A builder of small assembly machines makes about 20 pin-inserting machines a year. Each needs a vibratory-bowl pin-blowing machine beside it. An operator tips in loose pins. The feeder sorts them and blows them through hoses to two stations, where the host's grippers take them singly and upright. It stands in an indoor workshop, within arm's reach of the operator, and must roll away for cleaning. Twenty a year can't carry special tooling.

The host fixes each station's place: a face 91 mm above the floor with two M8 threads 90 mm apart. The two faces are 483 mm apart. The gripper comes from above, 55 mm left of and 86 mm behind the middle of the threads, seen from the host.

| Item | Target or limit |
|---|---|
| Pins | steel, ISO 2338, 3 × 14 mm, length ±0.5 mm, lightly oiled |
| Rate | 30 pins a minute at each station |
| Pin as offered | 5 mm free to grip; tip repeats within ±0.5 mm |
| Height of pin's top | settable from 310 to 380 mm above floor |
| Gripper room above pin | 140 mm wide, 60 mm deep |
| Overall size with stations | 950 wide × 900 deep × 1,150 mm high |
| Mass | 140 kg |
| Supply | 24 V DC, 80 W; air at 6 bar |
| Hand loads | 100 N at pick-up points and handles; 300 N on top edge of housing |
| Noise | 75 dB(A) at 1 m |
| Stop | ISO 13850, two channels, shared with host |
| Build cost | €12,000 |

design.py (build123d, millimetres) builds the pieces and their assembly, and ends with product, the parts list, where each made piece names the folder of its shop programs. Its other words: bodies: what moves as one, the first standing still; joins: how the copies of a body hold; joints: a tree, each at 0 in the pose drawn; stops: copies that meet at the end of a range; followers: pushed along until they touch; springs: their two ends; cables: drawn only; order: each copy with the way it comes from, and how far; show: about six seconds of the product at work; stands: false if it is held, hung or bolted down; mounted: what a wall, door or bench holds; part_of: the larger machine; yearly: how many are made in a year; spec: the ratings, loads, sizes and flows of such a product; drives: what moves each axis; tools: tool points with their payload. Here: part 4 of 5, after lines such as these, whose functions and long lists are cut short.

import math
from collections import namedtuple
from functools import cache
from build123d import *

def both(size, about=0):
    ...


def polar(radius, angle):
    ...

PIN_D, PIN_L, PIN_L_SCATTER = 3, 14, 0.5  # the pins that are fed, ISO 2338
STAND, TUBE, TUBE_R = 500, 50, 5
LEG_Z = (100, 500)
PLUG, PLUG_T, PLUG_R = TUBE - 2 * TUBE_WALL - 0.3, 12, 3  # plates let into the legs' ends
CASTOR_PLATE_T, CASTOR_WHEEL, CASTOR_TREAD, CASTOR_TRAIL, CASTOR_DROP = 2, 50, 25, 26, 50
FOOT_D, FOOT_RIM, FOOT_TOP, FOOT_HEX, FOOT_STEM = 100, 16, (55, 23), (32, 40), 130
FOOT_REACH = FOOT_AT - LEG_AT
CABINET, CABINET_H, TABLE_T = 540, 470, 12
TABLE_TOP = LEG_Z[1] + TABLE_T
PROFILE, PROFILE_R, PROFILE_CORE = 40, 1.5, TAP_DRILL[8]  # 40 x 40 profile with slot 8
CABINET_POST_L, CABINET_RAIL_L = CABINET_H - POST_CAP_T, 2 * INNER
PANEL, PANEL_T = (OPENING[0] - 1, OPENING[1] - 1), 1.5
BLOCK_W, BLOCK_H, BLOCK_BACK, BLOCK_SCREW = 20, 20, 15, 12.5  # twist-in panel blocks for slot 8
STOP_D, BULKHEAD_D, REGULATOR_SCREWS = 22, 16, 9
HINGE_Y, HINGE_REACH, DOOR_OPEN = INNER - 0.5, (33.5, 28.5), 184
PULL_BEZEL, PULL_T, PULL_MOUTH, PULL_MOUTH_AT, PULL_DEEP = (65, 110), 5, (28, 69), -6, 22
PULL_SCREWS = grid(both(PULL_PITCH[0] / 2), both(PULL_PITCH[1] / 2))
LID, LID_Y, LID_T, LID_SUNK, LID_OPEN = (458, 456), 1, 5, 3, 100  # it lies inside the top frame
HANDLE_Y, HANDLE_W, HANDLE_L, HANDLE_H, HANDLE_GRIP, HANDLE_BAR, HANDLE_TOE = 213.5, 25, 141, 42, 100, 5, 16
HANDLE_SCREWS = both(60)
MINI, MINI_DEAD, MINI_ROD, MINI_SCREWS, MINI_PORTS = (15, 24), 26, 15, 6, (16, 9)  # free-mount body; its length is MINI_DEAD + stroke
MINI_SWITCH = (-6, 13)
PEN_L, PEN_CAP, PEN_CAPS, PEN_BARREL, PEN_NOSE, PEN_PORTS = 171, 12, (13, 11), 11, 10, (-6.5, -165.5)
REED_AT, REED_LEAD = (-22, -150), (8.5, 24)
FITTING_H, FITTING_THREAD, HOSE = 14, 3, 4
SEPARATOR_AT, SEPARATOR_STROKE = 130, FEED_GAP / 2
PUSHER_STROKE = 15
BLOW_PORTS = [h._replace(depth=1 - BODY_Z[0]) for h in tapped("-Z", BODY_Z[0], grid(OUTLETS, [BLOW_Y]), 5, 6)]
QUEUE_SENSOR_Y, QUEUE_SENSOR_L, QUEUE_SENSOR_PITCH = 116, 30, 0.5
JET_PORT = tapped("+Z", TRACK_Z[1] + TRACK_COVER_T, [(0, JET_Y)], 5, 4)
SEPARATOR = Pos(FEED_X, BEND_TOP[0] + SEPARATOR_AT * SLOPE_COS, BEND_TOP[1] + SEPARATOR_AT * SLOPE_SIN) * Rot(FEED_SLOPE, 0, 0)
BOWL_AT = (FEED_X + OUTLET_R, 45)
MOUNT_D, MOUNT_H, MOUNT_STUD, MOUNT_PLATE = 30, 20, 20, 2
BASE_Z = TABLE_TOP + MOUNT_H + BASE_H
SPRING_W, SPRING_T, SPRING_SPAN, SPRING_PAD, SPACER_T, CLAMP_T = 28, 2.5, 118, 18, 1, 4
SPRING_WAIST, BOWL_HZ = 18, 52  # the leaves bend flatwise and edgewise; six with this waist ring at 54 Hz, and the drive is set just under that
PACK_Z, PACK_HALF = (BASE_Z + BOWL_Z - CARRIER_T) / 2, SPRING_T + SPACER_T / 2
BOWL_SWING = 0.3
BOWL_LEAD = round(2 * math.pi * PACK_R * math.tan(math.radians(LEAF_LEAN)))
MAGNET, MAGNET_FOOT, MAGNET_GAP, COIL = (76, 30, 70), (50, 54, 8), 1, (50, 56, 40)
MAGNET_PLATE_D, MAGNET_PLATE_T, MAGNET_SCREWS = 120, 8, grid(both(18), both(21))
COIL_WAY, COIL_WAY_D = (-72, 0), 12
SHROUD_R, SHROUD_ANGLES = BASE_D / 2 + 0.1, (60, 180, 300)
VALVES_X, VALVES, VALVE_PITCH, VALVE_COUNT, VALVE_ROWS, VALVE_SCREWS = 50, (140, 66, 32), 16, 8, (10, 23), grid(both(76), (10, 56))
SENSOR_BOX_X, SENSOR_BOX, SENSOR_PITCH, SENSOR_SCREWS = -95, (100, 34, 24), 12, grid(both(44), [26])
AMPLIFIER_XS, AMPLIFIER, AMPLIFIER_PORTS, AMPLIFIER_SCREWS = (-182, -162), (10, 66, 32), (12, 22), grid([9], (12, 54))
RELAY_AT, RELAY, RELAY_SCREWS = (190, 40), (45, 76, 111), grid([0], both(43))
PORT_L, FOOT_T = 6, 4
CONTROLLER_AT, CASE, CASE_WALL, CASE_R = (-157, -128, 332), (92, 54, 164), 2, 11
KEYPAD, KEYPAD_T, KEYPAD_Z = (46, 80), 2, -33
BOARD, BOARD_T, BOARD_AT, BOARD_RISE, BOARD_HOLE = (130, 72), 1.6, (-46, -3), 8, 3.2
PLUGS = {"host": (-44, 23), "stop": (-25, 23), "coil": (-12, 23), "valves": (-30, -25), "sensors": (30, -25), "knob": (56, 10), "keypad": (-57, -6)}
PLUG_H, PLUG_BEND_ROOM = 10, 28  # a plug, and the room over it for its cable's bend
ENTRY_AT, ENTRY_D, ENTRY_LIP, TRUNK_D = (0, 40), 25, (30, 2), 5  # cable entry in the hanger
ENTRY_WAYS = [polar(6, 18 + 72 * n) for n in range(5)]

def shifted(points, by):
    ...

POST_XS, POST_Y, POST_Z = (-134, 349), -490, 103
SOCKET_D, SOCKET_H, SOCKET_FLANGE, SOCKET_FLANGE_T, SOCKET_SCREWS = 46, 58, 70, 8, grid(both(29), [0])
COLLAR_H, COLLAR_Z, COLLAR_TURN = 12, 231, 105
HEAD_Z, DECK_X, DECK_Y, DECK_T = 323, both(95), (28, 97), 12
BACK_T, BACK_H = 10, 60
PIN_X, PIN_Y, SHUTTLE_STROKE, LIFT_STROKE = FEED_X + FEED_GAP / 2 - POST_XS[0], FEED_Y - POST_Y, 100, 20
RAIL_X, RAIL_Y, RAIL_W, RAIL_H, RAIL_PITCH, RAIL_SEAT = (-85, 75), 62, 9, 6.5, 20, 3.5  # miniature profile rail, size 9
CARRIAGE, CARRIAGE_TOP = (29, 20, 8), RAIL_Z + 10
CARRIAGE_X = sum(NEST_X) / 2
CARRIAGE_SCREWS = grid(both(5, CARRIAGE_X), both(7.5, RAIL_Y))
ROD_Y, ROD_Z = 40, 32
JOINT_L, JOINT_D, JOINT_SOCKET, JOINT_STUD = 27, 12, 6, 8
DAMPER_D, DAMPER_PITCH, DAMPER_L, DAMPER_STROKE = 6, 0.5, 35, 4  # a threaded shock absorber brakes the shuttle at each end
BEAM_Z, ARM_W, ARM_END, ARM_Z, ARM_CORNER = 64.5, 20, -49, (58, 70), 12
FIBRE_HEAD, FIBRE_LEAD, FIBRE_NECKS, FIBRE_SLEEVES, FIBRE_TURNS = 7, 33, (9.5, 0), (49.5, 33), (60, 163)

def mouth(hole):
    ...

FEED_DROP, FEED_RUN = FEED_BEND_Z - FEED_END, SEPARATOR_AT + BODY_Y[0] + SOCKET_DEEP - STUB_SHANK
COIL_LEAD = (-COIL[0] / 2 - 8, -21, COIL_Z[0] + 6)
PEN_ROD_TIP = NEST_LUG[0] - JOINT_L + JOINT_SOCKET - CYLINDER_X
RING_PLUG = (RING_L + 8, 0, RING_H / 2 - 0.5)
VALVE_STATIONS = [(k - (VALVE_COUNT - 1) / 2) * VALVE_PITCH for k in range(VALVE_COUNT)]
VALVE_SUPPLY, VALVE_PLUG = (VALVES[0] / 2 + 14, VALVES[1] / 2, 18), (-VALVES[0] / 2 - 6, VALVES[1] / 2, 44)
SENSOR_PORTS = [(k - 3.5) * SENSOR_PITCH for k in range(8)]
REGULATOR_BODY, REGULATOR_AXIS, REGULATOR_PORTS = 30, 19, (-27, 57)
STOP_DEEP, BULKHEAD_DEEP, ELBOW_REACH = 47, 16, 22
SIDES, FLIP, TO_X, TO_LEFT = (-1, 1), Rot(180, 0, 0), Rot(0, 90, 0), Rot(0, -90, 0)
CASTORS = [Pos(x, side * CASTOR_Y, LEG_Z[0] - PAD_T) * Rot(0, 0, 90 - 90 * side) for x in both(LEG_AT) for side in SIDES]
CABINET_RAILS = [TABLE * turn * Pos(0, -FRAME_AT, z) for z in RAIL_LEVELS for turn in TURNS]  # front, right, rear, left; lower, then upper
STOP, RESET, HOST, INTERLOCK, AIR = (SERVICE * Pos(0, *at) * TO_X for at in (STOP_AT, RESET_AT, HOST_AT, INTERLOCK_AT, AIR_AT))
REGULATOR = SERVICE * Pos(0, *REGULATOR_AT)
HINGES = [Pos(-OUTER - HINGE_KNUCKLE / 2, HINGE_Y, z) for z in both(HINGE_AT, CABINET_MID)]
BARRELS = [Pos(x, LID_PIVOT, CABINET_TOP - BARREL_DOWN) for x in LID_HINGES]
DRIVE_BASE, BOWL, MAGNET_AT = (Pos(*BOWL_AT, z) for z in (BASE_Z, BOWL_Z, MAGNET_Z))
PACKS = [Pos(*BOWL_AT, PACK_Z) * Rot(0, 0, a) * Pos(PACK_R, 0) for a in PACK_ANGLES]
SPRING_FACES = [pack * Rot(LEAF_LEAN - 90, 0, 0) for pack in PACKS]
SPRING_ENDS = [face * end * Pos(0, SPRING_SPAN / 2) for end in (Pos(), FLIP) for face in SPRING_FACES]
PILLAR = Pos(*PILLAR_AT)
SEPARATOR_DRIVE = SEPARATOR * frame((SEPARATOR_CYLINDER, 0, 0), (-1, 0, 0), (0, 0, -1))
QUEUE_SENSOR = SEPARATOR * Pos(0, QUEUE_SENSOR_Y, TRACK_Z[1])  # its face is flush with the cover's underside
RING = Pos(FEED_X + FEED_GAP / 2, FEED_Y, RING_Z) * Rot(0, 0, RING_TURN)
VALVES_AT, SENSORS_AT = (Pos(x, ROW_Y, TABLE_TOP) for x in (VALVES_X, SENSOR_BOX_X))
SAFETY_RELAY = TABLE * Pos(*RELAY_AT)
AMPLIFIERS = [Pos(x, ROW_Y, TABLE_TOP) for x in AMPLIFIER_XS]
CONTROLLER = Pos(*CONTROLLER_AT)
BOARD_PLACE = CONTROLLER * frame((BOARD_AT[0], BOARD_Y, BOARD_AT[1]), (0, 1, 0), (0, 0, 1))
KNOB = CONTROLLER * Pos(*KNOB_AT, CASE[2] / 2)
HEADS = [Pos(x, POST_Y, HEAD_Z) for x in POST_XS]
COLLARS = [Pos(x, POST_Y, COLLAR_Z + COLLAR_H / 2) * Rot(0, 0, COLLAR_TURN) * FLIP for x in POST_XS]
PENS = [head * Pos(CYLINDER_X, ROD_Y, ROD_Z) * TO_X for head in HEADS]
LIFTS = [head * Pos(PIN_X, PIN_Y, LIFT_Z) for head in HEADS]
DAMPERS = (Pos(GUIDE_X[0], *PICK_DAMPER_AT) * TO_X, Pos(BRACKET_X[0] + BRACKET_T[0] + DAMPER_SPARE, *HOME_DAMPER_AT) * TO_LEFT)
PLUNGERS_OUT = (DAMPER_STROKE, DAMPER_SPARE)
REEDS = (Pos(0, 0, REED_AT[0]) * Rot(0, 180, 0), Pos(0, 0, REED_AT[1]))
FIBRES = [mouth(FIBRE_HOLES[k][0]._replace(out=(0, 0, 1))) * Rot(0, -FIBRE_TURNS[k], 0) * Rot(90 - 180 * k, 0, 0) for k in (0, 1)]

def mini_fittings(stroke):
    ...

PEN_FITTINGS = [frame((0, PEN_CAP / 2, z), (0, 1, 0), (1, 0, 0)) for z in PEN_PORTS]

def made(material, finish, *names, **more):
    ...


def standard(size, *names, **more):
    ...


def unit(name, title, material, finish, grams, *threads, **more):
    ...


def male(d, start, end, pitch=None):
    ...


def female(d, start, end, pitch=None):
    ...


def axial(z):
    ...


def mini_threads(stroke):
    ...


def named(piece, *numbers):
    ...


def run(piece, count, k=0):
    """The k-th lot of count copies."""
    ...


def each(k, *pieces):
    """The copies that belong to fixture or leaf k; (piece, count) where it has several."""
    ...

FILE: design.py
def toward(place, way=(0, 0, 1)):
    return [round(v, 5) for v in (place * Pos(*way)).position - place.position]


def point(place, *offset):
    return [round(v, 3) for v in (place * Pos(*offset or (0, 0, 0))).position]


ALUMINIUM, STEEL, STAINLESS = "aluminium 6061-T6", "mild steel S235", "stainless steel 304"
GREY, PANEL_BLUE, GREEN, VIOLET, PURPLE, LIME = "#9a9a9a paint", "#7a7e8f paint", "#1e6a46", "#350660", "#721298", "#426c0f"
PEN = "pen air cylinder 10 x 125, magnetic piston, 47 N at 6 bar"
LIFT = "free-mount air cylinder 10 x 20 with switch, 47 N at 6 bar"
PUSHER = "free-mount air cylinder 10 x 15 with switch, 47 N at 6 bar"
RAIL = "profile rail and carriage miniature 9, standard, 160 long, 1.86 kN"
DAMPER = "miniature hydraulic shock absorber M6 x 0.5 with fixed stop and return spring, self-adjusting, stroke 4, 0.6 J"
CASTOR = "swivel castor, top plate 70 x 50, 50 x 25 polyurethane, 60 kg"
HINGE = "die-cast profile hinge 62 x 40"
LID_HINGE = "right-angle torque hinge 50 wide, 1.5 N m both ways, stop at 100 degrees"
MOUNT = "rubber buffer mount 30 x 20 M8, two studs 20 mm"
SOLENOID = "vibrator solenoid actuator EI 76, core, coil with thermal switch 130 C and armature, 24 V 60 VA, 30 mH, 200 N"
STOP_BUTTON = "emergency stop mushroom button, 22 mm hole, 30 mm head, twist release, 2 NC, 24 V 10 A"
CATCH_SET = "magnetic door catch for profile with adhesive strike, 3 kg"
FITTING = "push-in pneumatic fitting M5, 4 mm tube, straight, compact, 10 bar"
PANEL_BLOCK = "twist-in panel block for profile 40, slot 8, M4"
FITTING_THREADS = male(5, axial(0), axial(-FITTING_THREAD))
BULKHEAD_THREAD = male(BULKHEAD_D, axial(0), axial(-BULKHEAD_DEEP), 1)
BLOCK_THREAD = female(4, (0, PROFILE / 2 - PANEL_T, BLOCK_SCREW), (0, PROFILE / 2 - PANEL_T - 10, BLOCK_SCREW))

PIECES = {
    **made(STEEL, GREY, "Leg", "Stand rail", "Foot plate", "Leg cap", "Table", "Controller hanger", "Drive base"),
    **made(STEEL, PANEL_BLUE, "Castor pad"),
    **made(STEEL, GREY, "Foot arm", threads=[female(16, (FOOT_REACH, FOOT_REACH, 0), (FOOT_REACH, FOOT_REACH, PLUG_T))]),
    **made("aluminium 6063-T6", "#8a8d8f anodised aluminium", "Cabinet post", "Cabinet rail", "Door stile", "Hinge stile", "Door rail"),
    **made("steel DC01", PANEL_BLUE, "Front panel", "Rear panel", "Service panel"),
    **made("foam", "dark grey foam", "Front lining", "Rear lining"),
    **made("acrylic", "#777471 plastic", "Door panel", "Leaf panel"),
    **made("PC", "clear", "Lid", "Sight pane"),
    **made(ALUMINIUM, "anodised aluminium", "Leaf fixing", "Carrier", "Bowl cone", "Pillar", "Track cover"),
    **made(STEEL, "zinc steel", "Spring block", "Spring clamp", "Magnet plate", "Magnet stilt"),
    **made("acetal (POM)", "black plastic", "Lid rest", "Slide cap"),
    **made("spring steel", "blackened steel", "Leaf spring"),
    **made(STAINLESS, "stainless steel", "Wiper", "Outlet cover", "Drive shroud", "Spring spacer", "Separator cover", "Rod guard"),
    **made(STAINLESS, "grey paint", "Bowl"),  # polyurethane, for grip on oiled pins
    **made(STAINLESS, "dark grey paint", "Feed track"),  # PTFE
    **made("stainless steel 303", "stainless steel", "Nipple", "Track rod", "Hose stub"),
    **made("aluminium 7075-T6", "dark grey anodised aluminium", "Separator body"),
    **made("case-hardening steel 16MnCr5", "ground steel", "Separator slide"),
    **made("PA12", "#5d5d5d plastic", "Controller case"),
    **made("aluminium 5052-H32", "#5d5d5d paint", "Controller lid"),
    **made("FR4", "green", "Control board"),
    **made(STEEL, GREEN + " paint", "Base plate"),
    **made("steel C45", "nickel", "Socket", "Collar"),
    **made("steel C45", "chrome", "Post"),
    **made(ALUMINIUM, "#292721 anodised aluminium", "Post clamp"),
    **made(ALUMINIUM, GREEN + " anodised aluminium", "Back plate"),
    **made(ALUMINIUM, "#786267 anodised aluminium", "Gusset"),
    **made(ALUMINIUM, "#775d21 anodised aluminium", "Deck"),
    **made(ALUMINIUM, LIME + " anodised aluminium", "Cylinder plate", "Lift bracket"),
    **made(ALUMINIUM, "#8c5683 anodised aluminium", "Bridge pillar"),
    **made(ALUMINIUM, VIOLET + " anodised aluminium", "Bridge"),
    **made(ALUMINIUM, PURPLE + " anodised aluminium", "Nest"),
    **made("aluminium 7075-T6", PURPLE + " anodised aluminium", "Guide block"),
    **made("aluminium 7075-T6", "#6b0f1e anodised aluminium", "Pin guide"),
    **made("aluminium 7075-T6", "#245a84 anodised aluminium", "Ejector foot"),
    **made(STEEL, VIOLET + " paint", "Front sensor bracket", "Rear sensor bracket"),

    **standard("ISO4762 M3x12", "Amplifier screw", "Rail screw", "Gusset screw"),
    **standard("ISO4762 M3x16", "Track cover screw", "Slide cap screw", "Separator cylinder screw", "Lift screw", "Bridge pinch screw", "Bridge screw"),
    **standard("ISO4762 M3x20", "Guide screw", "Nest screw"),
    **standard("ISO4762 M4x12", "Separator screw", "Valve screw", "Sensor box screw", "Relay screw", "Bridge pillar screw"),
    **standard("ISO4762 M4x14", "Tongue screw"),
    **standard("ISO4762 M4x16", "Deck screw"),
    **standard("ISO4762 M4x20", "Track screw"),
    **standard("ISO4762 M5x14", "Fixing screw", "Catch screw", "Magnet screw", "Rest screw"),
    **standard("ISO4762 M5x16", "Socket pinch screw", "Collar screw"),
    **standard("ISO4762 M5x30", "Pillar pinch screw"),
    **standard("ISO4762 M5x25", "Leaf screw", "Clamp pinch screw"),
    **standard("ISO4762 M6x12", "Socket screw"),
    **standard("ISO4762 M6x16", "Hanger screw", "Clamp screw"),
    **standard("ISO4762 M6x20", "Armature screw", "Spring bolt"),
    **standard("ISO4762 M6x25", "Pillar screw"),
    **standard("ISO4762 M6x30", "Block screw"),
    **standard("ISO4762 M8x25", "Centre screw"),
    **standard("ISO4762 M8x70", "Stilt screw"),
    **standard("ISO7380 M3x6", "Pull screw", "Rim screw"),
    **standard("ISO7380 M3x10", "Sensor bracket screw", "Bracket screw"),
    **standard("ISO7380 M4x6", "Case screw"),
    **standard("ISO7380 M4x8", "Regulator screw", "Shroud screw"),
    **standard("ISO7380 M4x10", "Panel screw"),
    **standard("ISO7380 M4x25", "Shell screw"),
    **standard("ISO7380 M5x10", "Service screw"),
    **standard("ISO7380 M6x10", "Castor screw"),
    **standard("ISO7380 M6x16", "Handle screw"),
    **standard("ISO7380 M8x20", "Corner screw"),
    **standard("ISO7380 M4x16", "Lid screw"),
    **standard("ISO7380 M5x12", "Lid hinge screw"),
    **standard("ISO7089 M4", "Lid washer"),
    **standard("ISO10642 M4x12", "Cylinder plate screw"),
    **standard("ISO10642 M5x14", "Hinge screw"),
    **standard("ISO10642 M5x40", "Stile screw"),
    **standard("ISO10642 M6x16", "Bowl screw"),
    **standard("ISO10642 M8x25", "Table screw", "Post screw"),
    **standard("ISO4026 M3x6", "Nest bush screw"),
    **standard("TAPPING 2.9x9.5", "Case lid screw", "Board screw"),
    **standard("ISO10511 M4", "Shell nut", "Lid nut"),
    **standard("ISO4035 M4", "Separator nut", "Shuttle nut", "Lift nut", "Fibre nut"),
    **standard("ISO4035 M5x0.5", "Queue sensor nut"),
    **standard("ISO4035 M6x0.5", "Stop nut"),
    **standard("ISO4035 M8x1", "Nose nut"),
    **standard("ISO4035 M16", "Foot nut"),
    **standard(f"ISO2338 {PIN_D}x{PIN_L}", "Work pin", prop=True),
    **{name: {"bought": "hammer nut for profile 40, slot 8, M5, steel", "material": "mild steel", "finish": "zinc steel", "grams": 5.1,
              "threads": [female(5, axial(2.2), axial(-5))]} for name in ("Service nut", "Hinge nut", "Fixing nut", "Catch nut", "Lid hinge nut", "Rest nut")},

    **unit("Mount nut", "serrated flange nut M8, class 8, zinc plated, DIN 6923", "steel, class 8", "zinc steel", 7.9, female(8, axial(0), axial(8))),
    **unit("Tube screw", "set screw M4 x 12 with a nylon tip", "steel", "blackened steel", 0.9, male(4, axial(0), axial(-12))),
    **unit("Stop pin", "hardened dowel pin 4 m6 x 16, steel, ISO 8734", "hardened steel, 60 HRC", "ground steel", 1.6),
    **unit("Home pin", "hardened dowel pin 4 m6 x 20, steel, ISO 8734", "hardened steel, 60 HRC", "ground steel", 2),
    **unit("Ejector", "hardened dowel pin 3 m6 x 30, steel, ISO 8734", "hardened steel, 60 HRC", "ground steel", 1.6),
    **{f"{use} dowel": {"bought": "hardened dowel pin 3 m6 x 16, steel, ISO 8734", "material": "hardened steel, 60 HRC", "finish": "ground steel", "grams": 0.9}
       for use in ("Guide", "Deck", "Bridge")},
    **unit("Feed tube", "polyurethane hose 6 x 4, antistatic, cut to length, 10 bar", "TPU", "#b4b8d2 plastic", 8, flexible=True),
    **unit("Castor plate", CASTOR, "zinc steel", "zinc steel", 110),
    **unit("Castor fork", CASTOR, "zinc steel", "zinc steel", 110),
    **unit("Castor wheel", CASTOR, "polyurethane", "black plastic", 45),
    **unit("Levelling foot", "levelling foot M16 x 90, base 100, 1000 kg", "zinc steel", "zinc steel", 620, male(16, axial(FOOT_HEX[1]), axial(FOOT_STEM))),
    **unit("Slot trim", "edge trim for a 12 mm plate, cut to length", "PVC", "black plastic", 22),
    **unit("Post cap", "end cap for profile 40 x 40", "PA6", "black plastic", 6),
    **unit("Panel block", PANEL_BLOCK, "PA6-GF30", "grey plastic", 14, BLOCK_THREAD),
    **unit("Stop button body", STOP_BUTTON, "pa6", "yellow plastic", 14, male(STOP_D, axial(-13), axial(-0.5), 1.5)),
    **unit("Stop button head", STOP_BUTTON, "pa6", "red plastic", 9),
    **unit("Stop button nut", STOP_BUTTON, "pa6", "grey plastic", 4, female(STOP_D, axial(0), axial(6), 1.5)),
    **unit("Stop button contacts", STOP_BUTTON, "pa6", "grey plastic", 28),
    **unit("Reset button", "panel push button 16 mm, momentary, 1 NO, 24 V 1 A", "PA6", "blue plastic", 8, BULKHEAD_THREAD),
    **unit("Safety relay", "safety relay, two channels, monitored reset, 3 NO, 24 V 5 A, screw feet", "PA6", "yellow plastic", 210),
    **unit("Host socket", "circular panel connector M16, 6 pins, keyed, 60 V 7 A", "brass", "nickel", 24, BULKHEAD_THREAD),
    **unit("Interlock socket", "circular panel connector M16, 8 pins, keyed, 60 V 5 A", "brass", "nickel", 24, BULKHEAD_THREAD),
    **unit("Air inlet", "push-in bulkhead elbow M16, 8 mm tube, 10 bar", "brass", "nickel", 36, BULKHEAD_THREAD),
    **unit("Bulkhead nut", "panel nut M16 x 1", "brass", "nickel", 4, female(16, axial(0), axial(4), 1)),
    **unit("Filter regulator", "miniature air filter regulator with gauge and lockable shut-off, 8 mm push-in, 10 bar", "aluminium", "light grey paint", 220,
           *[female(4, (0, y, 0), (8, y, 0)) for y in both(REGULATOR_SCREWS)]),
    **unit("Flush pull", "recessed door pull 110 x 65, brass inserts M3", "ABS", "#9a9a9a plastic", 40, *[female(3, (*at, 0), (*at, PULL_T - 1)) for at in PULL_SCREWS]),
    **unit("Shell handle", "shell handle 110 x 61", "ABS", "#a5a3a3 plastic", 34),
    **unit("Hinge post leaf", HINGE, "zinc", PANEL_BLUE, 52),
    **unit("Hinge door leaf", HINGE, "zinc", "#009a00 paint", 42),
    **unit("Hinge rail leaf", LID_HINGE, "stainless steel", "stainless steel", 46),
    **unit("Hinge lid leaf", LID_HINGE, "stainless steel", "stainless steel", 48),
    **unit("Door catch", CATCH_SET, "PA6", "black plastic", 24),
    **unit("Door strike", CATCH_SET, "mild steel", "zinc steel", 4),
    **unit("Lid handle", "bow handle, holes 120, M6", "aluminium", GREY, 90, *[female(6, (x, 0, 0), (x, 0, HANDLE_TOE - 1)) for x in HANDLE_SCREWS]),
    **unit("Mount plate", MOUNT, "zinc steel", "zinc steel", 18, male(8, axial(0), axial(-MOUNT_STUD))),
    **unit("Mount rubber", MOUNT, "rubber, 55 shore a", "black rubber", 13),
    **unit("Handle washer", "large or penny washer ISO7093 M6, 18 x 1.6, zinc steel", "mild steel", "zinc steel", 2.8),
    **unit("Pillar washer", "hardened clamping washer DIN 6340 M6, 17 x 3", "hardened steel", "blackened steel", 4.6),
    **unit("Gap shim", "shim ring 8 x 14 x 1, steel, DIN 988", "steel strip, cold rolled", "steel", 0.8),
    **unit("Magnet core", SOLENOID, "electrical steel", "blackened steel", 1030, *[female(5, (*at, 0), (*at, MAGNET_FOOT[2])) for at in MAGNET_SCREWS]),
    **unit("Magnet coil", SOLENOID, "copper", "copper", 380),
    **unit("Armature", SOLENOID, "electrical steel", "blackened steel", 250),
    **unit("Queue sensor", "inductive proximity sensor M5 x 0.5, flush, range 1.5 mm, PNP, 24 V", STAINLESS, "stainless steel", 5,
           male(5, axial(0), axial(QUEUE_SENSOR_L), QUEUE_SENSOR_PITCH)),
    **unit("Ring sensor", "inductive ring sensor with tube clip, bore 6, PNP, 24 V, M12 plug", "PA6", "#9296ac plastic", 60),
    **unit("Separator cylinder", PUSHER, "aluminium", "aluminium", 42, *mini_threads(PUSHER_STROKE)),
    **unit("Separator rod", PUSHER, "stainless steel", "chrome", 6, male(4, axial(MINI_ROD - 10), axial(MINI_ROD))),
    **unit("Separator switch", PUSHER, "PBT", "black plastic", 2),
    **unit("Lift cylinder", LIFT, "aluminium", "aluminium", 46, *mini_threads(LIFT_STROKE)),
    **unit("Lift rod", LIFT, "stainless steel", "chrome", 7, male(4, axial(MINI_ROD - 10), axial(MINI_ROD))),
    **unit("Lift switch", LIFT, "PBT", "black plastic", 2),
    **unit("Shuttle cylinder", PEN, "stainless steel 304 and aluminium", "stainless steel", 48, male(8, axial(0), axial(PEN_NOSE), 1),
           *[female(5, (0, PEN_CAP / 2, z), (0, PEN_CAP / 2 - 3.6, z)) for z in PEN_PORTS]),
    **unit("Shuttle rod", PEN, "stainless steel", "chrome", 18, male(4, axial(PEN_ROD_TIP - 15), axial(PEN_ROD_TIP))),
    **unit("Reed switch", "reed switch with band clip for a 10 mm round cylinder, 24 V", "PBT", "black plastic", 5),
    **{f"{use} fitting": {"bought": FITTING, "material": "brass", "finish": "nickel", "grams": 4, "threads": [FITTING_THREADS]}
       for use in ("Separator", "Blow", "Jet", "Shuttle", "Lift")},
    **unit("Floating joint", "floating joint M4 for a 10 mm cylinder", "steel", "nickel", 12, male(4, axial(0), axial(-JOINT_STUD)),
           female(4, axial(JOINT_L), axial(JOINT_L - JOINT_SOCKET - 1))),
    **unit("Damper", DAMPER, "steel", "blackened steel", 4.5, male(DAMPER_D, axial(0), axial(-DAMPER_L), DAMPER_PITCH)),
    **unit("Damper plunger", DAMPER, "stainless steel", "chrome", 0.7),
    **unit("Guide rail", RAIL, "bearing steel", "ground steel", 61),
    **unit("Carriage", RAIL, "bearing steel", "ground steel", 16, *[female(3, (*at, CARRIAGE_TOP), (*at, CARRIAGE_TOP - 3.2)) for at in CARRIAGE_SCREWS]),
    **unit("Nest bush", "headed drill bush DIN 172, 3.1 x 6 x 16, hardened", "hardened steel", "ground steel", 3),
    **unit("Fibre emitter", "through-beam optical fibre head M4, side exit, sleeve 50", "stainless steel", "stainless steel", 6, male(4, axial(0), axial(-7))),
    **unit("Fibre receiver", "through-beam optical fibre head M4, side exit, sleeve 33", "stainless steel", "stainless steel", 4, male(4, axial(0), axial(-7))),
    **unit("Fibre amplifier", "optical fibre amplifier, PNP, 24 V 1 W", "PC", "black plastic", 45),
    **unit("Sensor box", "sensor distribution box, 12 x M8, 24 V", "PA6", "yellow plastic", 160),
    **unit("Valve terminal", "pneumatic valve terminal, 5 x 5/2, 2 x 2/2, soft-start and dump valve with take-off, a flow control for each outlet, 24 V 1 W a coil, silenced",
           "aluminium", "aluminium", 1050),
    **unit("Keypad", "membrane keypad with display, I2C, 5 V", "PET", "#5d5d5d plastic", 14),
    **unit("Potentiometer", "rotary potentiometer 16 mm, 10k linear, short splined shaft, M7", "zinc", "zinc steel", 6, male(7, axial(0), axial(5), 0.75)),
    **unit("Potentiometer nut", "panel nut M7 x 0.75", "brass", "nickel", 1, female(7, axial(0), axial(2), 0.75)),
    **unit("Knob", "control knob for shaft 6 mm knurled, 15 x 10", "ABS", "#6a6a6a plastic", 1.5),
    **unit("Cable entry", "round cable entry plate with strain relief, 25 mm hole, 5 mm wall, 5 cables of 5 mm", "rubber", "black rubber", 5),
    **unit("Loom clamp", "self-adhesive flat cable clamp, hinged, 39 wide", "PA6", "grey plastic", 3),
}

# ---------------------------------------------------------------- bodies and joints
FIXTURES = ("left", "right")
HEAD_PIECES = ["Post clamp", ("Clamp pinch screw", 2), ("Clamp screw", 4), "Back plate", ("Gusset", 2), ("Gusset screw", 2), "Deck", ("Deck screw", 8), "Guide rail",
               ("Rail screw", 8), "Guide block", ("Guide screw", 2), "Pin guide", "Cylinder plate", ("Cylinder plate screw", 2), ("Damper", 2), ("Stop nut", 2),
               "Shuttle cylinder", ("Reed switch", 2), ("Shuttle fitting", 2), "Nose nut", "Bridge pillar", ("Bridge pillar screw", 2), "Bridge", ("Bridge screw", 2),
               "Home pin", ("Guide dowel", 2), ("Deck dowel", 2), ("Bridge dowel", 2),
               "Bridge pinch screw", "Nipple", "Front sensor bracket", "Rear sensor bracket", ("Sensor bracket screw", 4), "Fibre emitter", "Fibre receiver", ("Fibre nut", 2)]
SHUTTLE_PIECES = ["Nest", "Carriage", "Shuttle rod", "Shuttle nut", "Floating joint", ("Nest screw", 4), "Nest bush", "Nest bush screw", "Lift bracket",
                  ("Bracket screw", 2), "Lift cylinder", "Lift switch", ("Lift screw", 2), ("Lift fitting", 2)]
BODIES = {
    "frame": ["Table-1"],
    "bowl": each(0, "Bowl", "Carrier", "Armature", ("Armature screw", 2), ("Bowl screw", 3), "Bowl cone", "Centre screw", "Wiper", "Outlet cover", ("Rim screw", 3))
    + each(1, ("Spring block", 3), ("Block screw", 6), ("Spring spacer", 3), ("Spring clamp", 3), ("Spring bolt", 6)),
    "separator": each(0, "Separator slide", "Separator rod", "Separator nut"),
    "door": each(0, "Hinge stile", "Door stile", ("Door rail", 2), ("Stile screw", 4), "Door panel", "Flush pull", ("Pull screw", 4), ("Hinge door leaf", 2), "Door strike")
    + run("Hinge screw", 4, 1),
    "lid": each(0, "Lid", "Lid handle", ("Handle washer", 2), ("Handle screw", 2), ("Hinge lid leaf", 2), ("Lid washer", 4), ("Lid screw", 4), ("Lid nut", 4)),
}
JOINTS = [
    # The leaning leaves also lift the bowl 0.15 mm at full swing; the joint gives the twist alone
    {"name": "bowl", "type": "hinge", "on": "frame", "moves": "bowl", "at": point(BOWL), "axis": [0, 0, 1], "range": list(both(BOWL_SWING))},
    {"name": "separator", "type": "slide", "on": "frame", "moves": "separator", "at": point(SEPARATOR), "axis": [-1, 0, 0], "range": [0, SEPARATOR_STROKE]},
    {"name": "door", "type": "hinge", "on": "frame", "moves": "door", "at": point(HINGES[0]), "axis": [0, 0, -1], "range": [0, DOOR_OPEN],
     "holds_by": ["Door catch-1", "Door strike-1"]},
    {"name": "lid", "type": "hinge", "on": "frame", "moves": "lid", "at": point(BARRELS[0]), "axis": [1, 0, 0], "range": [0, LID_OPEN],
     "holds_by": ["Hinge rail leaf-1", "Hinge lid leaf-1"]},
]
for k, castor in enumerate(CASTORS):
    swivel, wheel = f"castor {k + 1}", f"wheel {k + 1}"
    BODIES |= {swivel: each(k, "Castor fork"), wheel: each(k, "Castor wheel")}
    JOINTS += [{"name": swivel, "type": "hinge", "on": "frame", "moves": swivel, "at": point(castor), "axis": [0, 0, 1]},
               {"name": wheel, "type": "hinge", "on": swivel, "moves": wheel, "at": point(castor, 0, CASTOR_TRAIL, -CASTOR_DROP), "axis": [1, 0, 0]}]
SPRINGS = [{"copy": f"Leaf spring-{2 * k + n + 1}", "from": ["frame", point(face, 0, SPRING_SPAN / 2, z)], "to": ["bowl", point(face, 0, -SPRING_SPAN / 2, z)]}
           for k, face in enumerate(SPRING_FACES) for n, z in enumerate(both(PACK_HALF - SPRING_T / 2))]
STOPS = [{"joint": "door", "at": 0, "between": ["Door strike-1", "Door catch-1"]}, {"joint": "lid", "at": 0, "between": ["Lid-1", "Lid rest-1"]},
         {"joint": "lid", "at": LID_OPEN, "between": ["Hinge lid leaf-1", "Hinge rail leaf-1"]},
         {"joint": "left height", "at": 0, "between": ["Nipple-1", "Feed tube-2"]},  # the hose is pushed right down to the nipple's collar
         *[{"joint": "separator", "at": end, "between": ["Separator slide-1", "Stop pin-1"]} for end in (0, SEPARATOR_STROKE)]]
CYLINDER_PUSH, CYLINDER_PULL = 47, 40  # newtons from a 10 mm bore at 6 bar
DRIVES = [
    # Pulses of 200 N have 110 N at the bowl's frequency; the full swing takes 2.7 N m
    {"joint": "bowl", "by": ["Magnet core-1", "Armature-1"], "rated": round(110 * BOWL_LEAD / 2000 / math.pi, 1), "peak": round(200 * BOWL_LEAD / 2000 / math.pi, 1), "speed": round(2 * math.pi * BOWL_HZ * BOWL_SWING)},
    {"joint": "separator", "by": ["Separator cylinder-1", "Separator rod-1"], "rated": CYLINDER_PULL, "peak": CYLINDER_PUSH, "speed": 100},
]
COLLAR_DROP = COLLAR_Z - POST_Z - SOCKET_H
HEAD_DROP = HEAD_Z - BACK_H - COLLAR_H - POST_Z - SOCKET_H
# Loose collars turn on their posts too, and so does the left head, which is set before its feed tube is cut and pushed on; the hoses limit a head's turn
SETTINGS = ({"type": "slide", "range": [-HEAD_DROP, 0]},
            {"type": "turn-slide", "range": {"slide": [-HEAD_DROP, 0], "turn": list(both(45))}, "comes_out": True})
FOLLOWERS = []
for k, side in enumerate(FIXTURES):
    n = k + 1
    BODIES |= {f"{side} collar": each(k, "Collar", "Collar screw"), f"{side} head": each(k, *HEAD_PIECES), f"{side} shuttle": each(k, *SHUTTLE_PIECES),
               f"{side} lift": each(k, "Lift rod", "Lift nut", "Ejector foot", "Ejector", "Work pin")}
    JOINTS += [
        {"name": f"{side} collar", "type": "slide", "on": "frame", "moves": f"{side} collar", "at": point(COLLARS[k]), "axis": [0, 0, 1],
         "range": [-COLLAR_DROP, HEAD_DROP - COLLAR_DROP], "holds_by": [f"Collar-{n}", f"Post-{n}"]},
        {"name": f"{side} height", "on": "frame", "moves": f"{side} head", "at": point(HEADS[k]), "axis": [0, 0, 1], **SETTINGS[k],
         "after": {f"{side} collar": -COLLAR_DROP}, "holds_by": [f"Post clamp-{n}", f"Post-{n}"]},
        {"name": f"{side} shuttle", "type": "slide", "on": f"{side} head", "moves": f"{side} shuttle", "at": point(HEADS[k], CARRIAGE_X, RAIL_Y, CARRIAGE_TOP),
         "axis": [-1, 0, 0], "range": [0, SHUTTLE_STROKE]},
        {"name": f"{side} lift", "type": "slide", "on": f"{side} shuttle", "moves": f"{side} lift", "at": point(LIFTS[k]), "axis": [0, 0, 1], "range": [0, LIFT_STROKE]}]
    STOPS += [{"joint": f"{side} shuttle", "at": end, "between": [f"Nest-{n}", stop]} for end, stop in ((0, f"Home pin-{n}"), (SHUTTLE_STROKE, run("Damper", 2, k)[0]))]
    DRIVES += [{"joint": f"{side} shuttle", "by": [f"Shuttle cylinder-{n}", f"Shuttle rod-{n}"], "rated": CYLINDER_PULL, "peak": CYLINDER_PUSH, "speed": 300},
               {"joint": f"{side} lift", "by": [f"Lift cylinder-{n}", f"Lift rod-{n}"], "rated": CYLINDER_PULL, "peak": CYLINDER_PUSH, "speed": 200}]
    for end, damper, out, plunger, striker in zip(("pick", "home"), DAMPERS, PLUNGERS_OUT, run("Damper plunger", 2, k), each(k, "Nest", "Lift bracket")):
        name = f"{side} {end} damper"
        BODIES[name] = [plunger]
        JOINTS += [{"name": name, "type": "slide", "on": f"{side} head", "moves": name, "at": point(HEADS[k] * damper), "axis": toward(damper),
                    "range": [-out, DAMPER_STROKE - out]}]
        FOLLOWERS += [{"joint": name, "between": [plunger, striker], "toward": 1}]

# The stand's welds are MIG fillets, and the pin guides sit in retaining compound.
JOINS = [
    *[[f"Stand rail-{4 * level + k + 1}", f"Leg-{(k + end) % 4 + 1}", "weld"] for level in (0, 1) for k in range(4) for end in (2, 3)],
    *[[f"{piece}-{n}", f"Leg-{n}", "weld"] for piece in ("Foot plate", "Foot arm", "Leg cap") for n in (1, 2, 3, 4)],
    *[[f"Castor pad-{n}", f"Leg-{leg}", "weld"] for n, leg in enumerate((3, 2, 4, 1), 1)],
    *[[f"Post cap-{n}", f"Cabinet post-{n}", "press"] for n in (1, 2, 3, 4)],
    *[[switch, f"Shuttle cylinder-{k + 1}", "snap"] for k in (0, 1) for switch in run("Reed switch", 2, k)],
    ["Slot trim-1", "Table-1", "glue"], ["Front lining-1", "Front panel-1", "glue"], ["Rear lining-1", "Rear panel-1", "glue"], ["Sight pane-1", "Leaf panel-1", "glue"],
    ["Door strike-1", "Door rail-1", "glue"], ["Keypad-1", "Controller case-1", "glue"], ["Knob-1", "Potentiometer-1", "press"],
    ["Loom clamp-1", "Leg-3", "glue"], ["Loom clamp-2", "Leg-4", "glue"], ["Cable entry-1", "Controller hanger-1", "snap"], ["Stop pin-1", "Separator body-1", "press"],
    ["Pillar-1", "Track rod-1", "clamp"], ["Ring sensor-1", "Feed tube-2", "clamp"],
    *[[pin, f"{seat}-{k + 1}", "press"] for k in (0, 1) for use, seat in (("Guide", "Guide block"), ("Deck", "Deck"), ("Bridge", "Bridge pillar")) for pin in run(f"{use} dowel", 2, k)],
    *[[f"{a}-{n}", f"{b}-{n}", how] for n in (1, 2) for a, b, how in (
        ("Socket", "Post", "clamp"), ("Bridge", "Nipple", "clamp"), ("Pin guide", "Guide block", "glue"), ("Ejector", "Ejector foot", "press"), ("Work pin", "Ejector", "rests"),
        ("Home pin", "Deck", "press"), ("Feed tube", "Hose stub", "press"))],
]

# ---------------------------------------------------------------- order of assembly
UP, DOWN, LEFT, RIGHT, FRONT, REAR = [0, 0, 1], [0, 0, -1], [-1, 0, 0], [1, 0, 0], [0, -1, 0], [0, 1, 0]


def put(what, way=None, travel=40):
    step = {"put": [what] if isinstance(what, str) else what}
    return {**step, "from": way, "travel": travel} if way else step


def group(name, *steps):
    return {"group": name, "steps": list(steps)}


def opposite(way):
    return [-v for v in way]


def rail_steps(n, blocks=(), nuts=()):
    """A rail takes its blocks, nuts and corner screws, and the screws' heads slide down the posts' slots."""
    along = toward(CABINET_RAILS[n - 1], (1, 0, 0))
    fill = [put(list(lot), along, CABINET_RAIL_L) for lot in (blocks, nuts) if lot]
    ends = [put(f"Corner screw-{2 * n - 1}", opposite(along)), put(f"Corner screw-{2 * n}", along)]
    return [group(f"rail {n}", put(f"Cabinet rail-{n}"), *fill, *ends), put(f"@rail {n}", UP, CABINET_H + 20 if n < 5 else 80)]


def leaf_steps(k, panel, *fittings):
    hinge_side = REAR if k == 0 else FRONT
    lots = (run("Stile screw", 2, 2 * k + k), run("Stile screw", 2, 2 * k + 1 - k))
    return group(f"leaf {k + 1}", put(panel), *fittings, put(f"Door rail-{2 * k + 1}", DOWN), put(f"Door rail-{2 * k + 2}", UP),
                 put(f"Hinge stile-{k + 1}", hinge_side), put(lots[0], hinge_side, 50), put(f"Door stile-{k + 1}", opposite(hinge_side)), put(lots[1], opposite(hinge_side), 50))


def spring_steps(end):
    steps = []
    for k, pack in enumerate(PACKS):
        n, face = 3 * end + k + 1, toward(SPRING_ENDS[3 * end + k])
        spacer = put(f"Spring spacer-{n}", toward(pack, (1, 0, 0)))
        steps += [spacer] if end else [put(f"Leaf spring-{2 * k + 1}", toward(pack, (1, 0, 0))), spacer, put(f"Leaf spring-{2 * k + 2}", toward(pack, (1, 0, 0)))]
        steps += [put(f"Spring clamp-{n}", toward(pack, (1, 0, 0))), put(run("Spring bolt", 2, n - 1), face, 30)]
    return steps

def fixture_steps(k):
    def own(*pieces):
        return each(k, *pieces)

    side, arms = FIXTURES[k], own(("Sensor bracket screw", 4))
    pick_damper, home_damper = (each(2 * k + n, "Damper", "Damper plunger") for n in (0, 1))
    pick_nut, home_nut = own(("Stop nut", 2))
    lift = group(f"{side} lift", put(own("Lift cylinder", "Lift rod", "Lift switch")), put(own("Lift nut"), UP), put(own("Ejector foot"), UP), put(own("Ejector"), UP),
                 put(own(("Lift fitting", 2)), REAR))
    nest = group(f"{side} nest", put(own("Nest")), put(own("Nest bush"), UP), put(own("Nest bush screw"), REAR), put(own("Floating joint"), LEFT, 60),
                 put(own("Lift bracket"), DOWN), put(own(("Bracket screw", 2)), DOWN, 50), lift, put(f"@{side} lift", DOWN, 70), put(own(("Lift screw", 2)), LEFT))
    head = group(
        f"{side} head", put(own("Back plate")), put(own("Post clamp"), FRONT), put(own(("Clamp screw", 4)), FRONT, 70),
        put(own(("Gusset", 2)), REAR), put(own(("Gusset screw", 2)), REAR, 50), put(own("Deck"), UP), put(own(("Deck screw", 8)), UP), put(own(("Deck dowel", 2)), RIGHT),
        put(own("Guide rail"), UP), put(own(("Rail screw", 8)), UP), put(own("Carriage"), RIGHT, 70),
        group(f"{side} guide", put(own("Guide block")), put(own(("Guide dowel", 2)), DOWN), put(own("Pin guide"), UP)),
        put(f"@{side} guide", UP, 50), put(own(("Guide screw", 2)), DOWN, 90),
        put(own("Cylinder plate"), LEFT), put(own(("Cylinder plate screw", 2)), LEFT), put(pick_damper, LEFT, 50), put(pick_nut, LEFT),
        put(own("Shuttle cylinder", "Shuttle rod"), LEFT, 150), put(run("Reed switch", 1, 2 * k), DOWN), put(run("Reed switch", 1, 2 * k + 1), UP),
        put(own("Nose nut"), RIGHT, 200), put(own("Shuttle nut"), RIGHT, 80),
        put(own(("Shuttle fitting", 2)), REAR, 12),
        nest, {"put": [f"@{side} nest"], "path": [[JOINT_SOCKET + 0.5, 0, 0], [0, 0, 130]]}, put(own(("Nest screw", 4)), UP), put(own("Home pin"), DOWN, 80), put(own("Work pin"), UP),
        put(home_nut, REAR), put(home_damper, RIGHT, 50),
        put(own("Bridge pillar"), RIGHT), put(own(("Bridge pillar screw", 2)), RIGHT), put(own(("Bridge dowel", 2)), UP), put(own("Bridge"), UP), put(own(("Bridge screw", 2)), UP),
        put(own("Nipple"), UP), put(own("Bridge pinch screw"), LEFT),
        put(own("Front sensor bracket"), FRONT), put(arms[:2], FRONT), put(own("Rear sensor bracket"), REAR), put(arms[2:], REAR, 50),
        put(own("Fibre emitter"), FRONT, 70), put(run("Fibre nut", 1, 2 * k), REAR, 55), put(own("Fibre receiver"), REAR, 60), put(run("Fibre nut", 1, 2 * k + 1), FRONT, 36))
    whole = group(
        f"{side} fixture", put(own("Base plate")), put(own("Socket"), UP), put(own(("Socket screw", 2)), DOWN), put(own("Post"), UP, 70),
        put(own(("Socket pinch screw", 2)), REAR), put(own("Collar"), UP, 130), put(own("Collar screw"), toward(COLLARS[k], (0, 1, 0))),
        head, put(f"@{side} head", UP, 110), put(own(("Clamp pinch screw", 2)), LEFT, 60))
    return [whole, put(f"@{side} fixture", FRONT, 200)]


NORMAL, DOWNHILL = toward(SEPARATOR), toward(SEPARATOR, (0, -1, 0))
UNDER = opposite(NORMAL)
ORDER = [
    put("Leg-1"), put(named("Stand rail", 3, 7), LEFT), put("Leg-2", LEFT), put(named("Stand rail", 2, 4, 6, 8), FRONT), put(named("Leg", 3, 4), FRONT),
    put(named("Stand rail", 1, 5), FRONT, 60), put(run("Foot plate", 4), DOWN), put(run("Leg cap", 4), UP), put(run("Castor pad", 4), DOWN),
    *[put(f"Foot arm-{k + 1}", [*polar(1, 45 + 90 * k), 0]) for k in range(4)],
    *[put(each(k, "Castor plate", "Castor fork", "Castor wheel"), DOWN) for k in range(4)],
    *[{"put": run("Castor screw", 2, 2 * k + n), "path": [[0, 0, -11], toward(castor, (40 * side, 0, 0))]} for k, castor in enumerate(CASTORS) for n, side in enumerate(SIDES)],
    *[step for k in range(4) for step in (group(f"foot {k + 1}", put(each(k, "Levelling foot")), put(each(k, "Foot nut"), UP, 50)), put(f"@foot {k + 1}", DOWN))],
    group("table", put("Table-1"), put(run("Cabinet post", 4), UP), put(run("Post screw", 4), DOWN), put("Slot trim-1", UP)),
    put("@table", UP), put(run("Table screw", 4), UP),

    group("separator", put("Separator body-1"), put("Stop pin-1", NORMAL), put("Separator slide-1", NORMAL),
          group("pusher", put(each(0, "Separator cylinder", "Separator rod", "Separator switch")), put("Separator nut-1", LEFT), put(run("Separator fitting", 2), DOWNHILL)),
          put("@pusher", RIGHT, 50), put(run("Separator cylinder screw", 2), NORMAL), put("Separator cover-1", NORMAL),
          put("Rod guard-1", NORMAL), put(run("Separator screw", 4), NORMAL), put("Slide cap-1", LEFT), put(run("Slide cap screw", 2), LEFT),
          put("Feed track-1", NORMAL), put(run("Tongue screw", 2), UNDER), put("Track rod-1", UNDER), put(run("Track screw", 2), UNDER),
          put("Track cover-1", NORMAL), put(run("Track cover screw", 4), NORMAL), put("Queue sensor-1", NORMAL), put("Queue sensor nut-1", NORMAL),
          put(run("Hose stub", 2), DOWNHILL), put(run("Tube screw", 2), UNDER), put(run("Blow fitting", 2), UNDER), put("Jet fitting-1", NORMAL)),
    put("Pillar-1", UP), put(run("Pillar washer", 2), DOWN), put(run("Pillar screw", 2), DOWN), put("@separator", RIGHT), put("Pillar pinch screw-1", UP),

    group("drive", put("Drive base-1"), *[put([f"Mount plate-{n}", f"Mount rubber-{n}", f"Mount plate-{n + 3}"], DOWN) for n in (1, 2, 3)],
          put(run("Spring block", 3), UP), put(run("Block screw", 6), UP), put(run("Magnet stilt", 3), UP), put(run("Gap shim", 3), UP),
          group("magnet", put("Magnet plate-1"), put(each(0, "Magnet core", "Magnet coil"), UP), put(run("Magnet screw", 4), DOWN)),
          put("@magnet", UP), put(run("Stilt screw", 3), UP, 140), *spring_steps(0),
          group("carrier", put("Carrier-1"), put(run("Spring block", 3, 1), DOWN), put(run("Block screw", 6, 1), DOWN), put("Armature-1", DOWN), put(run("Armature screw", 2), DOWN)),
          put("@carrier", UP, 60), *spring_steps(1), put("Drive shroud-1", UP, 220), *[put(f"Shroud screw-{k + 1}", [*polar(1, a), 0]) for k, a in enumerate(SHROUD_ANGLES)],
          put("Bowl-1", UP), put(run("Bowl screw", 3), UP, 80), put("Bowl cone-1", UP, 70), put("Centre screw-1", UP, 80),
          put(each(0, "Wiper", "Outlet cover"), UP), put(run("Rim screw", 3), UP)),
    put("@drive", UP, 500), put(run("Mount nut", 3), DOWN),

    put(each(0, "Valve terminal", "Sensor box", ("Fibre amplifier", 2)), UP, 70), put(each(0, ("Valve screw", 4), ("Sensor box screw", 2), ("Amplifier screw", 4)), UP, 70),
    put("Safety relay-1", UP), put(run("Relay screw", 2), UP, 130),
    group("controller", put("Controller hanger-1"), put("Cable entry-1", RIGHT), put("Controller case-1", LEFT), put(run("Case screw", 4), LEFT, 100),
          put("Potentiometer-1", DOWN, 15), put("Potentiometer nut-1", UP), put("Knob-1", UP),
          put("Keypad-1", LEFT), put("Control board-1", REAR, 60), put(run("Board screw", 6), REAR, 60), put("Controller lid-1", REAR), put(run("Case lid screw", 4), REAR)),
    put("@controller", DOWN, 60), put(run("Hanger screw", 2), DOWN), put(run("Loom clamp", 2), REAR, 20),

    *rail_steps(1, named("Panel block", 1, 3, 5, 7)), *rail_steps(2, nuts=run("Service nut", 3)), *rail_steps(3, named("Panel block", 13, 15, 17, 19)),
    *rail_steps(4, nuts=["Catch nut-1"]),
    put(["Fixing nut-1", *run("Hinge nut", 4)], UP, 400), put(named("Panel block", 9, 10, 11, 12, 21, 22, 23, 24), UP, 400), put("Fixing nut-2", UP, 200),
    *rail_steps(5, named("Panel block", 2, 4, 6, 8), run("Lid hinge nut", 4)), *rail_steps(6, nuts=run("Service nut", 3, 1)),
    *rail_steps(7, named("Panel block", 14, 16, 18, 20), run("Rest nut", 2)), *rail_steps(8), put(run("Post cap", 4), UP),

    leaf_steps(1, "Leaf panel-1", put("Shell handle-1", LEFT), put(run("Shell screw", 4), LEFT), put(run("Shell nut", 4), RIGHT), put("Sight pane-1", RIGHT)),
    put(run("Leaf fixing", 2), RIGHT, 20), put(run("Fixing screw", 2), RIGHT, 20), put("@leaf 2", LEFT, 60), put(run("Leaf screw", 4), RIGHT, 30),
    put("Door catch-1", RIGHT, 20), put("Catch screw-1", RIGHT, 20),
    leaf_steps(0, "Door panel-1", put("Flush pull-1", LEFT), put(run("Pull screw", 4), RIGHT)),
    group("door", put("@leaf 1"), put("Door strike-1", RIGHT), *[put(each(k, "Hinge door leaf", "Hinge post leaf"), LEFT) for k in (0, 1)], put(run("Hinge screw", 4, 1), LEFT)),
    put("@door", LEFT, 60), put(run("Hinge screw", 4), LEFT),
    put(run("Lid rest", 2), FRONT), put(run("Rest screw", 2), FRONT),
    group("lid", put("Lid-1"), put("Lid handle-1", UP), put(run("Handle washer", 2), DOWN), put(run("Handle screw", 2), DOWN),
          *[put(each(k, "Hinge lid leaf", "Hinge rail leaf"), DOWN) for k in (0, 1)], put(run("Lid washer", 4), UP), put(run("Lid screw", 4), UP), put(run("Lid nut", 4), DOWN)),
    put("@lid", UP, 60), {"put": run("Lid hinge screw", 4), "path": [[0, 45, 0], [0, 0, -60], [0, -120, 0]]},
    group("service panel", put("Service panel-1"), put(each(0, "Stop button body", "Stop button head"), RIGHT), put("Stop button nut-1", LEFT), put("Stop button contacts-1", LEFT),
          put(each(0, "Reset button", "Host socket", "Interlock socket", "Air inlet"), RIGHT), put(run("Bulkhead nut", 4), LEFT),
          put("Filter regulator-1", RIGHT), put(run("Regulator screw", 2), LEFT)),
    put("@service panel", RIGHT, 130), put(run("Service screw", 3), UP), put(run("Service screw", 3, 1), DOWN),
    group("front panel", put("Front panel-1"), put("Front lining-1", REAR)), put("@front panel", FRONT), put(run("Panel screw", 12), FRONT),
    group("rear panel", put("Rear panel-1"), put("Rear lining-1", FRONT)), put("@rear panel", REAR), put(run("Panel screw", 12, 1), REAR),
    *fixture_steps(0), *fixture_steps(1),
    put("Feed tube-1", DOWNHILL, FEED_RUN + 20), {"put": ["Feed tube-2"], "in_place": "threaded"}, {"put": ["Ring sensor-1"], "along": "Feed tube-2"},
]

# ---------------------------------------------------------------- cables and hoses
# Supply: 24 V DC, 5 A from the host at the host socket, through the board's 4 A time-lag fuse and a diode; 6 bar air at the filter regulator, through the air inlet to the valve terminal.
# +24V, with 3300 uF that takes back the coil's energy: the safety relay (0.1 A, J2) and the 5 V regulator.
# +24V_SENSORS, 0.4 A, from +24V through a 1 A fuse: the sensor box (four reed switches, two lift switches, separator switch, queue sensor, ring sensor, two fibre amplifiers) by its trunk to J5.
# +5V, 0.1 A, from that regulator: microcontroller with its 16 MHz crystal, knob (J6) and keypad (J7).
# +24V_DRIVE, from +24V through two contacts of the safety relay in series (J2), 3.5 A peak and 2.1 A rms: the H-bridge U2 and the bowl's coil (J3; 30 mH, about 1 ohm,
#   with a thermal switch). The bridge holds each pulse to 3.5 A and then reverses the voltage, so that the current falls to nothing in 4 ms of each 19 ms cycle;
#   the microcontroller reads that current.
# +24V_VALVES, 0.35 A, from +24V_DRIVE through a 1 A fuse: eight valve coils (42 mA each, Q1 to Q8 at J4).
# Air: flow controls on the terminal set the cylinders' speeds, the track's jet and the blow, so that a pin arrives at about 5 m/s.
# Both contacts of the stop button lie in the safety relay's two channels, in series with the host's stop buttons (interlock socket), and its third contact stops the host.
# It cuts the coil and all valves, and the dump valve vents the cylinders; nothing restarts before the reset button is pressed, and the air then comes back softly.
# The host's request and ready signals share the host socket (J1).
# No two plugs of the board are alike: JST VH with 6 ways (J1), 3 (J2) and 2 (J3); JST XH with 10 (J4), 14 (J5), 3 (J6) and 4 (J7).
AIR_HOSE, LEAD, FIBRE, TRUNK, MAIN_HOSE = (HOSE, "#3a6ea5 plastic"), (2.5, "black rubber"), (1.3, "black plastic"), (TRUNK_D, "grey rubber"), (8, "#3a6ea5 plastic")
SLOT_LANES = (-163, -173, -183)
LOOM_X, LOOM_Y = (7 - STAND / 2 + TUBE, STAND / 2 + 7), -STAND / 2 - 14


def cable(kind, *corners):
    """Straight runs between corners, joined by bends of 3.3 diameters. A corner is a point, or (body, point) from there on."""
    body, bodies, points = "frame", [], []
    for corner in corners:
        body, at = corner if isinstance(corner[0], str) else (body, corner)
        bodies.append(body)
        points.append(Vector(*at))
    ways = [(b - a).normalized() for a, b in zip(points, points[1:])]
    through = [(bodies[0], points[0], ways[0])]
    for body, at, before, after in zip(bodies[1:], points[1:], ways, ways[1:]):
        reach = 3.3 * kind[0] * math.tan(math.radians(before.get_angle(after)) / 2)
        through += [(body, at - before * reach, before), (body, at + after * reach, after)]
    through.append((bodies[-1], points[-1], ways[-1]))
    return {"d": kind[0], "finish": kind[1], "through": [[body, [round(v, 2) for v in at], [round(v, 3) for v in way]] for body, at, way in through]}


def valve_port(station, row):
    return point(VALVES_AT, VALVE_STATIONS[station], -PORT_L, VALVE_ROWS[row])


def sensor_port(n):
    return point(SENSORS_AT, SENSOR_PORTS[n], -PORT_L, SENSOR_BOX[2] / 2)


def sensor_top(n, rise=0):
    return point(SENSORS_AT, SENSOR_PORTS[n], SENSOR_BOX[1] / 2, SENSOR_BOX[2] + PORT_L + rise)


def loom(k, lane, port, row):
    """From a port through the table's slot, along under the table, down behind a front leg and out toward fixture k."""
    way, y, under, out = 2 * k - 1, SLOT_LANES[row], LEG_Z[1] - 16 - 3 * lane, HEAD_Z - 52 + 5 * lane
    behind, back = way * (STAND / 2 - TUBE + 8 + 4.4 * lane), TUBE - STAND / 2 + 4
    along = [(port[0], y, under), (way * 190, y, under)] if way * port[0] < 160 else [(port[0], y, under)]
    return [port, (port[0], y, port[2]), *along, (way * 194, back + 14, 432), (behind, back, 400), (behind, back, out + 34), (LOOM_X[k], back + 8, out), (LOOM_X[k], LOOM_Y, out)]


def fixture_cables(k):
    head, shuttle = f"{FIXTURES[k]} head", f"{FIXTURES[k]} shuttle"

    def on(body, *points):
        return [(body, point(HEADS[k], *at)) for at in points]

    def local(place, *offset):
        return point(HEADS[k].inverse() * place, *offset)

    def fibre(n, *way_in):
        rise = FIBRE_NECKS[n] + FIBRE_HEAD / 2
        back = rise + (7 if n else -27)
        aside = 0 if n else FIBRE_HEAD  # the emitter's fibre passes over its sleeve
        return on(head, *way_in, *[point(FIBRES[n], *at) for at in ((aside, 0, back + 2 * n), (FIBRE_LEAD + 5, 0, back + 2 * n), (FIBRE_LEAD + 5, 0, rise), (FIBRE_LEAD, 0, rise))])

    lifts = [local(LIFTS[k] * port, 0, 0, FITTING_H) for port in mini_fittings(LIFT_STROKE)]
    pens = [local(PENS[k] * port, 0, 0, FITTING_H) for port in PEN_FITTINGS]
    reeds = [local(PENS[k] * reed, -REED_LEAD[0], 0, REED_LEAD[1]) for reed in REEDS]
    x, y, z = local(LIFTS[k], MINI[0] / 2 - 1, MINI_SWITCH[0], -MINI_DEAD - LIFT_STROKE - MINI_SWITCH[1])
    fibres = [point(AMPLIFIERS[k], 0, 0, z) for z in AMPLIFIER_PORTS]
    arm = DECK_X[0] + ARM_W / 2
    return [
        cable(LEAD, *loom(k, 0, sensor_port(4 * k), 1), *on(head, (-40, 190, -52)), *on(shuttle, (x, 165, -52), (x, 125, z - 10), (x, y, z - 10), (x, y, z))),
        *[cable(AIR_HOSE, *loom(k, 2 - n, valve_port(4 + 2 * k, n), n), *on(head, (-40, 195, at[2])), *on(shuttle, (at[0], 175, at[2]), at)) for n, at in enumerate(lifts)],
        cable(AIR_HOSE, *loom(k, 3, valve_port(3 + 2 * k, 0), 0), *on(head, (arm, 185, -37), (arm, 175, ROD_Z), (-124, 130, ROD_Z), (-124, 90, ROD_Z), (pens[0][0], 66, ROD_Z), pens[0])),
        cable(AIR_HOSE, *loom(k, 4, valve_port(3 + 2 * k, 1), 1), *on(head, (arm - 5, 195, -32), (arm - 5, 185, ROD_Z), (pens[1][0], 100, ROD_Z), pens[1])),
        cable(LEAD, *loom(k, 5, sensor_port(4 * k + 1), 1), *on(head, (arm + 5, 172, -27), (arm + 5, 165, ROD_Z - 4), (-160, 100, ROD_Z), (reeds[0][0] - 12, *reeds[0][1:]), reeds[0])),
        cable(LEAD, *loom(k, 6, sensor_port(4 * k + 2), 1), *on(head, (arm - 8, 205, -22), (arm - 8, 195, ROD_Z + 4), (-210, 120, ROD_Z), (reeds[1][0] + 12, *reeds[1][1:]), reeds[1])),
        cable(FIBRE, *loom(k, 7, fibres[0], 1), *fibre(0, (arm, 160, -17), (arm, 150, 8), (-108, 125, 18), (-108, 19, 18), (arm, 19, 30), (arm, 19, ARM_Z[0]))),
        cable(FIBRE, *loom(k, 8, fibres[1], 2), *fibre(1, (arm + 3, 150, -12), (arm + 3, 145, ARM_Z[0]))),
    ]


def into_controller(plug, n, *way):
    """Down behind the hanger, through the cable entry and on to a plug of the board."""
    x, y, z = point(CONTROLLER, 0, *shifted(ENTRY_WAYS, ENTRY_AT)[n])
    end = point(BOARD_PLACE, *PLUGS[plug], BOARD_T + PLUG_H)
    drop = x + (24 if ENTRY_WAYS[n][1] > 0 else 30)
    return cable(TRUNK, *way, (drop, y, 462), (drop, y, z), (x - 24, y, z), (end[0], end[1] + PLUG_BEND_ROOM, end[2]), end)


def up_to(kind, port, lane, place):
    """From a valve up to a fitting of the separator."""
    return cable(kind, port, (port[0], SLOT_LANES[lane] - 18, port[2]), (port[0], SLOT_LANES[lane] - 18, port[2] + 60), point(place, 0, 0, FITTING_H + 30), point(place, 0, 0, FITTING_H))


def amplifier_lead(k):
    x, y, z = point(AMPLIFIERS[k], 0, AMPLIFIER[1], 20)
    return cable(LEAD, (x, y, z), (x, y + 14, z), (x, y + 14, z + 40), sensor_top(1 + k, 30), sensor_top(1 + k))


def down_the_slot(lane):
    return [(138, SLOT_LANES[lane], 535), (138, SLOT_LANES[lane], 478 - 8 * lane), (100, -140, 478 - 8 * lane)]


def host_lead():
    x, y, z = point(HOST, 0, 0, -BULKHEAD_DEEP)
    return [(x, y, z), (x - 20, y, z), (x - 20, y, 570), *down_the_slot(0)]


def relay_terminal(x, y, rise=0):
    return point(SAFETY_RELAY, x, y, RELAY[2] + rise)


def to_relay(place, deep, terminal, rise):
    """From the back of a fitting in the service panel to the top of the safety relay."""
    x, y, z = point(place, 0, 0, -deep)
    top = relay_terminal(*terminal, rise)
    return cable(TRUNK, (x, y, z), (min(top[0], x - 20), y, z), (min(top[0], x - 20), y, top[2]), top, relay_terminal(*terminal))


COIL_START, COIL_DOWN = point(MAGNET_AT, *COIL_LEAD), shifted([COIL_WAY], BOWL_AT)[0]
JET_VALVE = valve_port(VALVE_COUNT - 1, 1)
SEPARATOR_SWITCH = (MINI[0] / 2 - 1, MINI_SWITCH[0], -MINI_DEAD - PUSHER_STROKE - MINI_SWITCH[1])
CABLES = [
    into_controller("host", 0, *host_lead()),
    into_controller("stop", 1, relay_terminal(-16, -30), relay_terminal(-16, -30, 20), (160, -60, relay_terminal(0, 0, 20)[2]), (160, SLOT_LANES[1], 570), *down_the_slot(1)),
    to_relay(STOP, STOP_DEEP, (-16, 30), 130), to_relay(RESET, BULKHEAD_DEEP, (14, 30), 160), to_relay(INTERLOCK, BULKHEAD_DEEP, (0, -30), 40),
    into_controller("coil", 2, COIL_START, (COIL_START[0] - 20, *COIL_START[1:]), (*COIL_DOWN, BASE_Z + 50), (*COIL_DOWN, 462)),
    into_controller("valves", 3, point(VALVES_AT, *VALVE_PLUG), point(VALVES_AT, *VALVE_PLUG[:2], VALVE_PLUG[2] + 20), (-40, SLOT_LANES[2], TABLE_TOP + VALVE_PLUG[2] + 20),
                    (-40, SLOT_LANES[2], 462)),
    into_controller("sensors", 4, sensor_top(5), sensor_top(5, 20), (-70, SLOT_LANES[2], sensor_top(5, 20)[2]), (-70, SLOT_LANES[2], 462)),
    cable(LEAD, point(KNOB, 0, 8, -CASE_WALL - 5), point(KNOB, 0, 30, -CASE_WALL - 5), point(BOARD_PLACE, *PLUGS["knob"], BOARD_T + PLUG_H + 24),
          point(BOARD_PLACE, *PLUGS["knob"], BOARD_T + PLUG_H)),
    cable((1, "grey plastic"), point(CONTROLLER, -CASE[0], 0, KEYPAD_Z), point(CONTROLLER, 12 - CASE[0], 0, KEYPAD_Z), point(BOARD_PLACE, *PLUGS["keypad"], BOARD_T + PLUG_H + 10),
          point(BOARD_PLACE, *PLUGS["keypad"], BOARD_T + PLUG_H)),
    amplifier_lead(0), amplifier_lead(1),
    cable(LEAD, point(QUEUE_SENSOR, 0, 0, QUEUE_SENSOR_L), point(QUEUE_SENSOR, 0, 0, QUEUE_SENSOR_L + 12), point(QUEUE_SENSOR, -34, 0, QUEUE_SENSOR_L + 12),
          point(PILLAR, 15, -32, -20), sensor_top(3, 40), sensor_top(3)),
    cable(LEAD, point(SEPARATOR_DRIVE, *SEPARATOR_SWITCH), point(SEPARATOR_DRIVE, *SEPARATOR_SWITCH[:2], SEPARATOR_SWITCH[2] - 22), sensor_top(4, 60), sensor_top(4)),
    cable(LEAD, point(RING, *RING_PLUG), point(RING, RING_PLUG[0] + 12, *RING_PLUG[1:]), point(RING, RING_PLUG[0] + 12, 28, RING_PLUG[2]), (-60, -290, 460), (-60, -265, 446),
          (-60, -190, 446), (sensor_port(3)[0], SLOT_LANES[1], 480), (sensor_port(3)[0], SLOT_LANES[1], sensor_port(3)[2]), sensor_port(3)),
    *[up_to(AIR_HOSE, valve_port(0, n), n, SEPARATOR_DRIVE * port) for n, port in enumerate(mini_fittings(PUSHER_STROKE))],
    *[up_to(AIR_HOSE, valve_port(1 + n, 1), 0, SEPARATOR * mouth(port)) for n, port in enumerate(BLOW_PORTS)],
    cable(AIR_HOSE, JET_VALVE, (JET_VALVE[0], SLOT_LANES[2] - 18, JET_VALVE[2]), (JET_VALVE[0], SLOT_LANES[2] - 18, 800),
          *[point(SEPARATOR * mouth(JET_PORT[0]), 0, 0, FITTING_H + rise) for rise in (50, 0)]),
    cable(MAIN_HOSE, point(REGULATOR, REGULATOR_AXIS, REGULATOR_PORTS[0], 0), point(AIR, 0, ELBOW_REACH, REGULATOR_AXIS)),
    cable(MAIN_HOSE, point(AIR, 0, 0, -BULKHEAD_DEEP), point(AIR, 0, 0, -BULKHEAD_DEEP - 32), point(VALVES_AT, VALVE_SUPPLY[0] + 48, *VALVE_SUPPLY[1:]), point(VALVES_AT, *VALVE_SUPPLY)),
    *fixture_cables(0), *fixture_cables(1),
]
